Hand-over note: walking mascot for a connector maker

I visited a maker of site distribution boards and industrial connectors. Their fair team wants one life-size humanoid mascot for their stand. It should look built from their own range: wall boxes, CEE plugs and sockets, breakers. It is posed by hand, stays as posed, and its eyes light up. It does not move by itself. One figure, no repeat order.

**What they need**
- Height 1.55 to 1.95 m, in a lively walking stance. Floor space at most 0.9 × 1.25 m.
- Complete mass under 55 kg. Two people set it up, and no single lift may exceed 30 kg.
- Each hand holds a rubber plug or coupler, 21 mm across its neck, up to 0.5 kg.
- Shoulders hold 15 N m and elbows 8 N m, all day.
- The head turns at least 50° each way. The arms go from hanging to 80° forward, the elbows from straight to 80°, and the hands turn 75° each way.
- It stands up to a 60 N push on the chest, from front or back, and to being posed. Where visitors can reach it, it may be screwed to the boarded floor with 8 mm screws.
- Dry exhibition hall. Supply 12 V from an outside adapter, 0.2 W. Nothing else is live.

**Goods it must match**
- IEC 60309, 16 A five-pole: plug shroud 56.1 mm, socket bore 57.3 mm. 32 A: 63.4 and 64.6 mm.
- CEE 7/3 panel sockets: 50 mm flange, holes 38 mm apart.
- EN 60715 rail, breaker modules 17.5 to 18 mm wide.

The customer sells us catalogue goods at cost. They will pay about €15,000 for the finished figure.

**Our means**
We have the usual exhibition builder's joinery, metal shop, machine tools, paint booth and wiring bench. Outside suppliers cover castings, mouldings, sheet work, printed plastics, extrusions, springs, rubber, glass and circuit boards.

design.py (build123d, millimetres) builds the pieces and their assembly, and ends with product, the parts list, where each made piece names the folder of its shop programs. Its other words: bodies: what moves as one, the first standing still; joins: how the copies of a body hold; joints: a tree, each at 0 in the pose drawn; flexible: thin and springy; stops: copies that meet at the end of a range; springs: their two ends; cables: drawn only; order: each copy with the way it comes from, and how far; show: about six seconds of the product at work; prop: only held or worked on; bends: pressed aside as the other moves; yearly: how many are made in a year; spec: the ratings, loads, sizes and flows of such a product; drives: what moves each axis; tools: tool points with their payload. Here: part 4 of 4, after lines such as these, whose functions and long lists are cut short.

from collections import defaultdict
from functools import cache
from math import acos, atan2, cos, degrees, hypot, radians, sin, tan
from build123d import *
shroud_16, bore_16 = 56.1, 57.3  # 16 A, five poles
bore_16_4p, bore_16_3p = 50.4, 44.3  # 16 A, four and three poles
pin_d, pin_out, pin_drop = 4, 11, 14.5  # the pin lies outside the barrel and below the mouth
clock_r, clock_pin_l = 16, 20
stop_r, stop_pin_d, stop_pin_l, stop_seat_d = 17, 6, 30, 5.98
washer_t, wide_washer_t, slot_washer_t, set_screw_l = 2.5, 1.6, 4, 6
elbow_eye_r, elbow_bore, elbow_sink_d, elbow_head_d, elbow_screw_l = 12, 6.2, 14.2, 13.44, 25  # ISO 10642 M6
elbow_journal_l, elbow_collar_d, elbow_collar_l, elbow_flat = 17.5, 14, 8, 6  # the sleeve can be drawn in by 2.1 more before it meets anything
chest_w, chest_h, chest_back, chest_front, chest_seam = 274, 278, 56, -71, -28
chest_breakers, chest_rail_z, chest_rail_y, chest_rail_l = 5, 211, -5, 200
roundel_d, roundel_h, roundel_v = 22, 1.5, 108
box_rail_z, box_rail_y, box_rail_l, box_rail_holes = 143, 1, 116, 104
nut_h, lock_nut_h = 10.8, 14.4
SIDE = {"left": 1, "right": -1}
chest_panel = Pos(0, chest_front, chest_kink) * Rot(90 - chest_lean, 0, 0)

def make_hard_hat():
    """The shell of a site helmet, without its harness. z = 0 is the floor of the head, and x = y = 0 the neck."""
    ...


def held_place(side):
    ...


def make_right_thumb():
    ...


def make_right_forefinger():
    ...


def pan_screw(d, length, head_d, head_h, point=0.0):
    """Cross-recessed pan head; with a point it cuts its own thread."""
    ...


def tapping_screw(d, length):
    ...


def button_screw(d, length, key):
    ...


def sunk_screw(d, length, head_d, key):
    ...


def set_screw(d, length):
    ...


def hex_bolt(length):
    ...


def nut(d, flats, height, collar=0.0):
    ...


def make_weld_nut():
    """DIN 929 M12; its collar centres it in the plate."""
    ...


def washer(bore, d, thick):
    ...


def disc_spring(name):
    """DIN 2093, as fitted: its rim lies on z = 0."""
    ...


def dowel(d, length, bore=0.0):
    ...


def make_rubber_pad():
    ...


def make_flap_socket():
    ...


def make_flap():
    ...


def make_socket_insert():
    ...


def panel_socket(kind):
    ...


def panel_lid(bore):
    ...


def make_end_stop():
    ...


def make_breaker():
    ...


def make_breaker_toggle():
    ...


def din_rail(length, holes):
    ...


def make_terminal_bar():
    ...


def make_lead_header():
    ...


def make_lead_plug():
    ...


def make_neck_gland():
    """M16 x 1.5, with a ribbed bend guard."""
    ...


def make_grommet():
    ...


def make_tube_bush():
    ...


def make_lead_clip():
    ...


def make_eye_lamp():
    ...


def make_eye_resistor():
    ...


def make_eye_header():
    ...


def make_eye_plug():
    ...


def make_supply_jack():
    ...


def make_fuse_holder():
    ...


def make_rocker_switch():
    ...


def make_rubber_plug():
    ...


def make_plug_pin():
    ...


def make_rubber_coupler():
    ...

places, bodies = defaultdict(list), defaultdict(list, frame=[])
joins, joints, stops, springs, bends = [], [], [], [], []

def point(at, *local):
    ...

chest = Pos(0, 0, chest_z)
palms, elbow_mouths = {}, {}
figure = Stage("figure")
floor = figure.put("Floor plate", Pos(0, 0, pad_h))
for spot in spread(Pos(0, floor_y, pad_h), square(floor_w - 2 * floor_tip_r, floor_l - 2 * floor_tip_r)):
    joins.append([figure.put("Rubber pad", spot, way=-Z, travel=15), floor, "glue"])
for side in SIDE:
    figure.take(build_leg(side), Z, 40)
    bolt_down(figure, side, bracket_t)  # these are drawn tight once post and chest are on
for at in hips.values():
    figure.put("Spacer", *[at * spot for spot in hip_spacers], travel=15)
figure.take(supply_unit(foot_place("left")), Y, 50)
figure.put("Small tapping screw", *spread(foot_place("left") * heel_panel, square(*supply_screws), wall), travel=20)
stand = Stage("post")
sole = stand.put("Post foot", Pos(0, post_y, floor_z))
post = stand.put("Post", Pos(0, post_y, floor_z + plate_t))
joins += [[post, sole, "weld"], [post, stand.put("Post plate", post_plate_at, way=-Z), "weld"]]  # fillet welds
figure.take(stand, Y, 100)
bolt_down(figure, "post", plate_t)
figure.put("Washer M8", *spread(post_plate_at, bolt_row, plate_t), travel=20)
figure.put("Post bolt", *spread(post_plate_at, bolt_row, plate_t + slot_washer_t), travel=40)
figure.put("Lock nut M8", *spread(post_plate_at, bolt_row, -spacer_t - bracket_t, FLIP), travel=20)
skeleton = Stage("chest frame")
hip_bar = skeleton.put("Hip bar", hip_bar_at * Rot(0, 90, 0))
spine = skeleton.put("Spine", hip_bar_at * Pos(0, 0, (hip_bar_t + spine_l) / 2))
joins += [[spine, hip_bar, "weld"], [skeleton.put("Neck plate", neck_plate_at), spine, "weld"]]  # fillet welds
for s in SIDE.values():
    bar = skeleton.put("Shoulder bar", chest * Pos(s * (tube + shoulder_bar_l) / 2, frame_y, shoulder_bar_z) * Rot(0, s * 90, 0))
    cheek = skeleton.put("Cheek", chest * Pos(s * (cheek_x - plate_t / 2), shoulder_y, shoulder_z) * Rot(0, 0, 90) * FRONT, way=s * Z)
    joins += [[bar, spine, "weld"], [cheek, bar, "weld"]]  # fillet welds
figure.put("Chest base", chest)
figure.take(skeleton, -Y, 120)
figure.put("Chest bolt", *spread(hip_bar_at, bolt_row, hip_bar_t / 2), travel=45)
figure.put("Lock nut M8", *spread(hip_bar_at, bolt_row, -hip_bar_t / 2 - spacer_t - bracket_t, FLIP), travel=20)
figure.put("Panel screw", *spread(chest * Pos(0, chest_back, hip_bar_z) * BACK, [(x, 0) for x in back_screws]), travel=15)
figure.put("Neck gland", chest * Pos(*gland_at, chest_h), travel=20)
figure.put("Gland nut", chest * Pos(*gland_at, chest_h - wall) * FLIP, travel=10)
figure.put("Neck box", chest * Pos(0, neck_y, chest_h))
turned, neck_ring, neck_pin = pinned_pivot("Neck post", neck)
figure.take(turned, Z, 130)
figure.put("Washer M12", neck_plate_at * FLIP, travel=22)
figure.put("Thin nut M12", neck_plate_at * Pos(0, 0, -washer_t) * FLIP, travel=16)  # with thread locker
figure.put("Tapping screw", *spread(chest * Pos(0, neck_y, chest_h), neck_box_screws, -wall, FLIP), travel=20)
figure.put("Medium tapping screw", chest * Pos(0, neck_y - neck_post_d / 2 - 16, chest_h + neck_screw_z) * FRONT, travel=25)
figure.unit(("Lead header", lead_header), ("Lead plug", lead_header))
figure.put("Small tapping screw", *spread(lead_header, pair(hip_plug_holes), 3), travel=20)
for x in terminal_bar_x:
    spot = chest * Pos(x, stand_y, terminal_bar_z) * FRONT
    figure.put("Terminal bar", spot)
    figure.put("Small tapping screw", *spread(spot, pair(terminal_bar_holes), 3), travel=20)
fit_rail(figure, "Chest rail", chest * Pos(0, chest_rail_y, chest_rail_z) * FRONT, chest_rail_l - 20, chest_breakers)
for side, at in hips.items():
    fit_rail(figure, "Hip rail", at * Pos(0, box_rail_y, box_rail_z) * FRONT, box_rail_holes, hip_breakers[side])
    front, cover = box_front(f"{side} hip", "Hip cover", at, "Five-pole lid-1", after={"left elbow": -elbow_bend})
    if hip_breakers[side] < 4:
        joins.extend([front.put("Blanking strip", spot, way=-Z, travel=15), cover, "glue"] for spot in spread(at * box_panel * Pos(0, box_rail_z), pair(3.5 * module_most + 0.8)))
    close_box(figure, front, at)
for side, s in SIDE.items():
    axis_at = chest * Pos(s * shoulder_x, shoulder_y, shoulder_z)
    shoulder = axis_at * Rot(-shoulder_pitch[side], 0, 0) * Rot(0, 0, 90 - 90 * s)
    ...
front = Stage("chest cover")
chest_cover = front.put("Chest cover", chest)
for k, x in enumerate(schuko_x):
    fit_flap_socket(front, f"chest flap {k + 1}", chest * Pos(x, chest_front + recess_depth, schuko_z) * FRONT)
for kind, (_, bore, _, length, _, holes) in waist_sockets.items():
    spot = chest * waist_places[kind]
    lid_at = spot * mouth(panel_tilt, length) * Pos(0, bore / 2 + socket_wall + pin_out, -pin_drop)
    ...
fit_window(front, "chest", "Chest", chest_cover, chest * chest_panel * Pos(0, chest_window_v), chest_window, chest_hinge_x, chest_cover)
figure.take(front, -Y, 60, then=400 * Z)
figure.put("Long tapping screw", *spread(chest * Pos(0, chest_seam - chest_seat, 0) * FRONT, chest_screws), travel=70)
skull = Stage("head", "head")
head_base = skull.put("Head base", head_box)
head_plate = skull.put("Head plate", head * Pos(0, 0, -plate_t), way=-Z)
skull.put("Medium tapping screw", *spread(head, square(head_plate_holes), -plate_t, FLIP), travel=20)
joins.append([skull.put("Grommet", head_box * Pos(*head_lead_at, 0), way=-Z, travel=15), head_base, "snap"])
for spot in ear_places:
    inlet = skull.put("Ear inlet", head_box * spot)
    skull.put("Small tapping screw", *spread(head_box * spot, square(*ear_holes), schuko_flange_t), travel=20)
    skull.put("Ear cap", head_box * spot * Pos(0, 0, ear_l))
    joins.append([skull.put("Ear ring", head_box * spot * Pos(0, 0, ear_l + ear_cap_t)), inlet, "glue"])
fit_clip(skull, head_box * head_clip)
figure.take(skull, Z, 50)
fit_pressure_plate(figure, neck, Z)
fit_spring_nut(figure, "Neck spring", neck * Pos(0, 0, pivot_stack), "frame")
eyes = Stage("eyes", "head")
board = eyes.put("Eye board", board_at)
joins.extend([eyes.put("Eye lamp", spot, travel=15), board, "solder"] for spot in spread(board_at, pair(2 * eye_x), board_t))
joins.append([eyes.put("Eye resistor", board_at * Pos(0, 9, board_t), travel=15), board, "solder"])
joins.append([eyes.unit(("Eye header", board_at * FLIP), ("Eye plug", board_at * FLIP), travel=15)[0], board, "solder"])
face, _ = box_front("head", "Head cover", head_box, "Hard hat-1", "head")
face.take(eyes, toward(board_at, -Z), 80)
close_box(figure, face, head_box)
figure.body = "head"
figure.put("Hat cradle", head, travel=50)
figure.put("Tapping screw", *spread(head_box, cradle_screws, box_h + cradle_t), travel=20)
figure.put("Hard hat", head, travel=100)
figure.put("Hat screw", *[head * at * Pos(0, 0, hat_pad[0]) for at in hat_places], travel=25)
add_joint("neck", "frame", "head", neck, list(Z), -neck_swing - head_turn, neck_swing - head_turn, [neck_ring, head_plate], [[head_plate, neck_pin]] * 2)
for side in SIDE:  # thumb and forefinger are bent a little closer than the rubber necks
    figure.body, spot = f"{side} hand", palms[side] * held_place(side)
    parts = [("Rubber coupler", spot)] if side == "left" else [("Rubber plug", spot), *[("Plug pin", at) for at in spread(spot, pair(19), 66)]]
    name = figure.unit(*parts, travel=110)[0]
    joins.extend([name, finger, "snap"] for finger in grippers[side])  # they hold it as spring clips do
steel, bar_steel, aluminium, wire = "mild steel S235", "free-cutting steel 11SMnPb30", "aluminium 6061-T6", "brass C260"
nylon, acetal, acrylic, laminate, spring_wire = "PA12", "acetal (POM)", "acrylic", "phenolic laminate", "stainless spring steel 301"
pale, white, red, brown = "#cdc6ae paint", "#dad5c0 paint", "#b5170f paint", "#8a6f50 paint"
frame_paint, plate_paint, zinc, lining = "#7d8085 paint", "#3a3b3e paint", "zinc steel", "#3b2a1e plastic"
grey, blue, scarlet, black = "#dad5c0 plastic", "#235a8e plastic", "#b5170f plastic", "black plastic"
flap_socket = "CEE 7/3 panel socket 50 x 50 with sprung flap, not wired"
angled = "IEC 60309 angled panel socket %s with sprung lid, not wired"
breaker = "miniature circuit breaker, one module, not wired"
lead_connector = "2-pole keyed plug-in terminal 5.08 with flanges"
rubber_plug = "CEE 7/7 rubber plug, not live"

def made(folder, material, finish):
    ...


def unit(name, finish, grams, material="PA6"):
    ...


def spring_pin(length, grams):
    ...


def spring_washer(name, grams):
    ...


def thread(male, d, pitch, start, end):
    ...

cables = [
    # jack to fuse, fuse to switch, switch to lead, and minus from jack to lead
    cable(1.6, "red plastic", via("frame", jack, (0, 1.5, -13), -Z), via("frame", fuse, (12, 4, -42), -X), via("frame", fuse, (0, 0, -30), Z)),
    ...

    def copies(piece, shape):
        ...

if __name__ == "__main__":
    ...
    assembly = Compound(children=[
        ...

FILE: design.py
        *copies("Right thumb", make_right_thumb()),  # Right thumb
        *copies("Right forefinger", make_right_forefinger()),  # Right forefinger
        *copies("Hard hat", make_hard_hat()),  # Hard hat
        *copies("Flap socket", make_flap_socket()),  # Flap socket
        *copies("Flap", make_flap()),  # Flap
        *copies("Four-pole socket", panel_socket("Four-pole")),  # Four-pole socket
        *copies("Four-pole lid", panel_lid(bore_16_4p)),  # Four-pole lid
        *copies("Five-pole socket", panel_socket("Five-pole")),  # Five-pole socket
        *copies("Five-pole lid", panel_lid(bore_16)),  # Five-pole lid
        *copies("Three-pole socket", panel_socket("Three-pole")),  # Three-pole socket
        *copies("Three-pole lid", panel_lid(bore_16_3p)),  # Three-pole lid
        *copies("Socket insert", make_socket_insert()),  # Socket insert
        *copies("Breaker", make_breaker()),  # Breaker
        *copies("Breaker toggle", make_breaker_toggle()),  # Breaker toggle
        *copies("End stop", make_end_stop()),  # End stop
        *copies("Chest rail", din_rail(chest_rail_l, chest_rail_l - 20)),  # Chest rail
        *copies("Hip rail", din_rail(box_rail_l, box_rail_holes)),  # Hip rail
        *copies("Terminal bar", make_terminal_bar()),  # Terminal bar
        *copies("Lead header", make_lead_header()),  # Lead header
        *copies("Lead plug", make_lead_plug()),  # Lead plug
        *copies("Neck gland", make_neck_gland()),  # Neck gland
        *copies("Gland nut", nut(16, 22, 5)),  # Gland nut
        *copies("Grommet", make_grommet()),  # Grommet
        *copies("Tube bush", make_tube_bush()),  # Tube bush
        *copies("Lead clip", make_lead_clip()),  # Lead clip
        *copies("Eye lamp", make_eye_lamp()),  # Eye lamp
        *copies("Eye resistor", make_eye_resistor()),  # Eye resistor
        *copies("Eye header", make_eye_header()),  # Eye header
        *copies("Eye plug", make_eye_plug()),  # Eye plug
        *copies("Supply jack", make_supply_jack()),  # Supply jack
        *copies("Jack nut", nut(8, 13, 4)),  # Jack nut
        *copies("Fuse holder", make_fuse_holder()),  # Fuse holder
        *copies("Fuse nut", nut(12, 15, 4)),  # Fuse nut
        *copies("Rocker switch", make_rocker_switch()),  # Rocker switch
        *copies("Rubber plug", make_rubber_plug()),  # Rubber plug
        *copies("Plug pin", make_plug_pin()),  # Plug pin
        *copies("Rubber coupler", make_rubber_coupler()),  # Rubber coupler
        *copies("Rubber pad", make_rubber_pad()),  # Rubber pad
        *copies("Small tapping screw", tapping_screw(2.9, 9.5)),  # Small tapping screw
        *copies("Carrier screw", tapping_screw(2.9, 25)),  # Carrier screw
        *copies("Tapping screw", tapping_screw(4.2, 13)),  # Tapping screw
        *copies("Medium tapping screw", tapping_screw(4.2, 16)),  # Medium tapping screw
        *copies("Long tapping screw", tapping_screw(4.2, 19)),  # Long tapping screw
        *copies("Hat screw", tapping_screw(4.2, 19)),  # Hat screw
        *copies("Panel screw", pan_screw(4, 12, 8, 3.1)),  # Panel screw
        *copies("Flange screw", pan_screw(4, 16, 8, 3.1)),  # Flange screw
        *copies("Elbow screw", sunk_screw(6, elbow_screw_l, elbow_head_d, 4)),  # Elbow screw
        *copies("Link screw", button_screw(6, 30, 4)),  # Link screw
        *copies("Floor screw", hex_bolt(18)),  # Floor screw
        *copies("Post bolt", hex_bolt(35)),  # Post bolt
        *copies("Chest bolt", hex_bolt(40)),  # Chest bolt
        *copies("Set screw", set_screw(6, set_screw_l)),  # Set screw
        *copies("Terminal screw", set_screw(4, 8)),  # Terminal screw

        *copies("Nut M4", nut(4, 7, 3.2)),  # Nut M4
        *copies("Nut M12", nut(12, 18, nut_h)),  # Nut M12
        *copies("Thin nut M12", nut(12, 18, 6)),  # Thin nut M12
        *copies("Lock nut M4", nut(4, 7, 3.2, 1.8)),  # Lock nut M4
        *copies("Lock nut M8", nut(8, 13, 6.8, 2.4)),  # Lock nut M8
        *copies("Lock nut M12", nut(12, 18, nut_h, lock_nut_h - nut_h)),  # Lock nut M12
        *copies("Weld nut M12", make_weld_nut()),  # Weld nut M12
        *copies("Washer M12", washer(13, 24, washer_t)),  # Washer M12
        *copies("Washer M8", washer(8.4, 23, slot_washer_t)),  # Washer M8
        *copies("Wide washer M6", washer(6.4, 18, wide_washer_t)),  # Wide washer M6
        *copies("Shoulder spring", disc_spring("Shoulder spring")),  # Shoulder spring
        *copies("Neck spring", disc_spring("Neck spring")),  # Neck spring
        *copies("Wrist spring", disc_spring("Wrist spring")),  # Wrist spring
        *copies("Elbow spring", disc_spring("Elbow spring")),  # Elbow spring
        *copies("Core spring", disc_spring("Core spring")),  # Core spring
        *copies("Link spring", disc_spring("Link spring")),  # Link spring
        *copies("Stop pin", dowel(stop_pin_d, stop_pin_l)),  # Stop pin
        *copies("Clock pin", dowel(pin_d, clock_pin_l, 3)),  # Clock pin
        *copies("Lid pin", dowel(pin_d, 32, 3)),  # Lid pin
        *copies("Long pin", dowel(pin_d, 55, 3)),  # Long pin
    ])

product = {
    "name": "Trade fair mascot robot of wall boxes and CEE connectors",
    "yearly": 1,
    "pieces": {
        "Floor plate": made("floor_plate", steel, plate_paint),
        "Post": made("post", steel, brown),
        "Post foot": made("post_foot", steel, brown),
        "Post plate": made("post_plate", steel, brown),
        "Hip bar": made("hip_bar", steel, frame_paint),
        "Spine": made("spine", steel, frame_paint),
        "Shoulder bar": made("shoulder_bar", steel, frame_paint),
        "Cheek": made("cheek", steel, frame_paint),
        "Neck plate": made("neck_plate", steel, frame_paint),
        "Spacer": made("spacer", steel, frame_paint),
        "Left hip bracket": made("left_hip_bracket", steel, frame_paint),
        "Right hip bracket": made("right_hip_bracket", steel, frame_paint),
        "Foot bracket": made("foot_bracket", steel, frame_paint),
        "Leg sleeve": made("leg_sleeve", steel, frame_paint),
        "Left leg core": made("left_leg_core", steel, zinc),
        "Right leg core": made("right_leg_core", steel, zinc),
        "Left foot": made("left_foot", nylon, pale),
        "Right foot": made("right_foot", nylon, pale),
        "Supply panel": made("supply_panel", nylon, pale),
        "Leg socket": made("leg_socket", nylon, white),
        "Locking ring": made("locking_ring", nylon, white),
        "Leg flap": made("leg_flap", nylon, white),
        "Leg cap": made("leg_cap", nylon, red),
        "Knee socket": made("knee_socket", nylon, white),
        "Thigh plug": made("thigh_plug", nylon, white),
        "Shin plug": made("shin_plug", nylon, white),
        "Leg bush": made("leg_bush", acetal, "white plastic"),
        "Left hip base": made("left_hip_base", nylon, pale),
        "Right hip base": made("right_hip_base", nylon, pale),
        "Hip cover": made("hip_cover", nylon, pale),
        "Blanking strip": made("blanking_strip", nylon, pale),
        "Chest base": made("chest_base", nylon, pale),
        "Chest cover": made("chest_cover", nylon, pale),
        "Chest window": made("chest_window", acrylic, "clear"),
        "Box window": made("box_window", acrylic, "clear"),
        "Chest hinge": made("chest_hinge", nylon, white),
        "Box hinge": made("box_hinge", nylon, white),
        "Chest catch": {**made("chest_catch", nylon, pale), "flexible": True},
        "Box catch": {**made("box_catch", nylon, pale), "flexible": True},
        "Neck box": made("neck_box", nylon, pale),
        "Neck post": made("neck_post", bar_steel, zinc),
        "Friction ring": made("friction_ring", laminate, lining),
        "Pressure plate": made("pressure_plate", steel, zinc),
        "Head plate": made("head_plate", steel, plate_paint),
        "Head base": made("head_base", nylon, pale),
        "Head cover": made("head_cover", nylon, pale),
        "Ear inlet": made("ear_inlet", nylon, pale),
        "Ear ring": made("ear_ring", nylon, white),
        "Ear cap": made("ear_cap", nylon, "#b9b8ae paint"),
        "Eye board": made("eye_board", "FR4", "white plastic"),
        "Hat cradle": made("hat_cradle", nylon, "white plastic"),
        "Shoulder pivot": made("shoulder_pivot", bar_steel, zinc),
        "Shoulder bracket": made("shoulder_bracket", steel, pale),
        "Shoulder housing": made("shoulder_housing", nylon, white),
        "Upper arm core": made("upper_arm_core", bar_steel, zinc),
        "Forearm core": made("forearm_core", bar_steel, zinc),
        "Arm plug": made("arm_plug", nylon, red),
        "Arm bush": made("arm_bush", acetal, "#b5170f plastic"),
        "Arm socket": made("arm_socket", nylon, white),
        "Wrist socket": made("wrist_socket", nylon, white),
        "Elbow socket": made("elbow_socket", nylon, white),
        "Sunk fork plate": made("sunk_fork_plate", steel, white),
        "Keyed fork plate": made("keyed_fork_plate", steel, white),
        "Elbow tongue": made("elbow_tongue", aluminium, red),
        "Elbow link": made("elbow_link", nylon, red),
        "Friction washer": made("friction_washer", laminate, lining),
        "End friction washer": made("end_friction_washer", laminate, lining),
        "Elbow sleeve": {**made("elbow_sleeve", bar_steel, zinc), "threads": [thread(False, 6, 1, -elbow_collar_l, elbow_journal_l)]},
        "Pressure leaf": made("pressure_leaf", steel, zinc),
        "Keyed washer": made("keyed_washer", steel, zinc),
        "Socket lid": made("socket_lid", nylon, red),
        "Box lid spring": {**made("box_lid_spring", spring_wire, "stainless steel"), "flexible": True},
        "Plug lid spring": {**made("plug_lid_spring", spring_wire, "stainless steel"), "flexible": True},
        "Wrist plug": made("wrist_plug", nylon, red),
        "Hand plug": made("hand_plug", nylon, red),
        "Contact carrier": made("contact_carrier", acetal, grey),
        "Finger": made("finger", wire, "brass"),
        "Curled finger": made("curled_finger", wire, "brass"),
        "Left thumb": made("left_thumb", wire, "brass"),
        "Left forefinger": made("left_forefinger", wire, "brass"),
        "Right thumb": made("right_thumb", wire, "brass"),
        "Right forefinger": made("right_forefinger", wire, "brass"),
        "Hard hat": unit("EN 397 site helmet, harness taken out", "#124b8c plastic", 280, "HDPE"),
        "Flap socket": unit(flap_socket, blue, 38),
        "Flap": unit(flap_socket, blue, 9),
        "Four-pole socket": unit(angled % "16 A 4-pole", grey, 115),
        "Four-pole lid": unit(angled % "16 A 4-pole", scarlet, 20),
        "Five-pole socket": unit(angled % "16 A 5-pole", grey, 140),
        "Five-pole lid": unit(angled % "16 A 5-pole", scarlet, 24),
        "Three-pole socket": unit(angled % "16 A 3-pole", grey, 100),
        "Three-pole lid": unit(angled % "16 A 3-pole", "#1d5f80 plastic", 16),
        "Socket insert": unit("IEC 60309 contact insert 16 A 5-pole, not wired", black, 75),
        "Breaker": unit(breaker, "#c9c3b0 plastic", 112),
        "Breaker toggle": unit(breaker, "#35332f plastic", 2),
        "End stop": unit("snap-on end stop for EN 60715 rail, 8 wide", grey, 7),
        "Chest rail": unit("EN 60715 rail 35 x 7.5 x 200", zinc, 66, "steel"),
        "Hip rail": unit("EN 60715 rail 35 x 7.5 x 116", zinc, 38, "steel"),
        "Terminal bar": unit("7-way terminal bar, not wired", "brass", 30, "brass"),
        "Lead header": unit(lead_connector, "green plastic", 5),
        "Lead plug": unit(lead_connector, "green plastic", 4),
        "Neck gland": {**unit("cable gland M16x1.5 with bend guard, 4 to 8 mm", black, 14), "threads": [thread(True, 16, 1.5, 0, -10)]},
        "Gland nut": {**unit("gland lock nut M16x1.5", black, 2), "threads": [thread(False, 16, 1.5, 0, 5)]},
        "Grommet": unit("rubber grommet 6.4 x 12.4 x 3", "grey rubber", 1, "rubber"),
        "Tube bush": unit("ribbed plastic bush for tube 20 x 2", black, 1, "LDPE"),
        "Lead clip": unit("nylon P-clip 5", "white plastic", 0.5),
        "Eye lamp": unit("LED 10 mm blue 20 mA", "#4a5cff plastic", 1),
        "Eye resistor": unit("chip resistor 1206, 360 ohm, 0.25 W", black, 0.01),
        "Eye header": unit("JST XH 2-pole header and plug", "white plastic", 0.3),
        "Eye plug": unit("JST XH 2-pole header and plug", "white plastic", 0.3),
        "Supply jack": {"bought": "JACK 5.5x2.1"},
        "Jack nut": {"bought": "ISO4035 M8x1"},
        "Fuse holder": {**unit("panel fuse holder with fuse 5 x 20, 1 A", black, 9), "threads": [thread(True, 12, 1, 0, -11)]},
        "Fuse nut": {**unit("panel nut M12x1", black, 1), "threads": [thread(False, 12, 1, 0, 4)]},
        "Rocker switch": {"bought": "SWITCH rocker", "finish": black},
        "Rubber plug": {**unit(rubber_plug, "black rubber", 75, "rubber"), "prop": True},
        "Plug pin": {**unit(rubber_plug, "nickel", 3, "brass"), "prop": True},
        "Rubber coupler": {**unit("CEE 7/3 rubber coupler, not live", "black rubber", 110, "rubber"), "prop": True},
        "Rubber pad": {"bought": "FOOT 30x10"},
        "Small tapping screw": {"bought": "TAPPING 2.9x9.5"},
        "Carrier screw": {"bought": "TAPPING 2.9x25"},
        "Tapping screw": {"bought": "TAPPING 4.2x13"},
        "Medium tapping screw": {"bought": "TAPPING 4.2x16"},
        "Long tapping screw": {"bought": "TAPPING 4.2x19"},
        "Hat screw": {"bought": "TAPPING 4.2x19", "finish": "blackened steel"},
        "Panel screw": {"bought": "ISO7045 M4x12"},
        "Flange screw": {"bought": "ISO7045 M4x16"},
        "Elbow screw": {"bought": "ISO10642 M6x25"},
        "Link screw": {"bought": "ISO7380 M6x30"},
        "Floor screw": {"bought": "ISO4017 M8x18"},
        "Post bolt": {"bought": "ISO4017 M8x35"},
        "Chest bolt": {"bought": "ISO4017 M8x40"},
        "Set screw": {"bought": "ISO4026 M6x6"},
        "Terminal screw": {"bought": "ISO4026 M4x8"},
        "Nut M4": {"bought": "ISO4032 M4"},
        "Nut M12": {"bought": "ISO4032 M12"},
        "Thin nut M12": {"bought": "ISO4035 M12"},
        "Lock nut M4": {"bought": "ISO10511 M4"},
        "Lock nut M8": {"bought": "ISO7040 M8"},
        "Lock nut M12": {"bought": "ISO7040 M12"},
        "Weld nut M12": {**unit("DIN 929 weld nut M12", "steel", 15, steel), "threads": [thread(False, 12, 1.75, 0, 10)]},
        "Washer M12": {"bought": "ISO7089 M12"},
        "Washer M8": unit("DIN 6340 hardened washer for slots, 8.4 x 23 x 4", "blackened steel", 11, "steel C45"),
        "Wide washer M6": unit("ISO 7093 washer M6", zinc, 3, "steel"),
        "Shoulder spring": spring_washer("Shoulder spring", 2.9),
        "Neck spring": spring_washer("Neck spring", 2),
        "Wrist spring": spring_washer("Wrist spring", 2.6),
        "Elbow spring": spring_washer("Elbow spring", 2),
        "Core spring": spring_washer("Core spring", 3.7),
        "Link spring": spring_washer("Link spring", 1.4),
        "Stop pin": unit("ISO 8734 hardened dowel pin 6 m6 x 30", "steel", 6.6, "bearing steel 100Cr6"),
        "Clock pin": spring_pin(clock_pin_l, 0.9),
        "Lid pin": spring_pin(32, 1.4),
        "Long pin": spring_pin(55, 2.4),
    },
    "bodies": dict(bodies),
    "joins": joins,
    "joints": joints,
    "stops": stops,
    "springs": springs,
    "bends": bends,
    "drives": [],  # every joint is set by hand
    "cables": cables,
    "order": figure.steps,
    "tools": [{"on": f"Contact carrier-{k + 1}", "at": point(palms[side] * held_place(side)), "payload_kg": 0.5} for k, side in enumerate(SIDE)],
    "show": [
        {"light": True, "seconds": 0.5},
        {"move": {"neck": 50, "right shoulder": 22, "right elbow": -55}, "seconds": 1.2},
        {"move": {"right wrist": 60, "left shoulder": 10, "left elbow": -50, "chest window": 180}, "seconds": 1},
        {"move": {"neck": -15, "right wrist": -45, "left wrist": 50, "left shoulder": 35, "head lid": 60}, "seconds": 1.2},
        {"move": {"neck": 20, "right wrist": 0, "left wrist": 0, "right shoulder": 0, "left shoulder": 0, "chest window": 0, "head lid": 0}, "seconds": 1.2},
        {"move": {"neck": 0, "right elbow": 0, "left elbow": 0}, "seconds": 1.2},
    ],
    "spec": {"grams": 44000, "size": [None, None, 1755], "volts": 12, "watts": 0.2,
             "loads": [{"on": "Chest cover-1", "newtons": 60, "way": [0, 1, 0], "at": point(chest * chest_panel, 0, roundel_v, 0)},
                       {"on": "Chest base-1", "newtons": 60, "way": [0, -1, 0], "at": point(chest, 0, chest_back, chest_h - 15)},
                       *[{"joint": f"{side} {joint}", "newton_metres": torque} for side in SIDE for joint, torque in (("shoulder", 15), ("elbow", 8))]]},
}
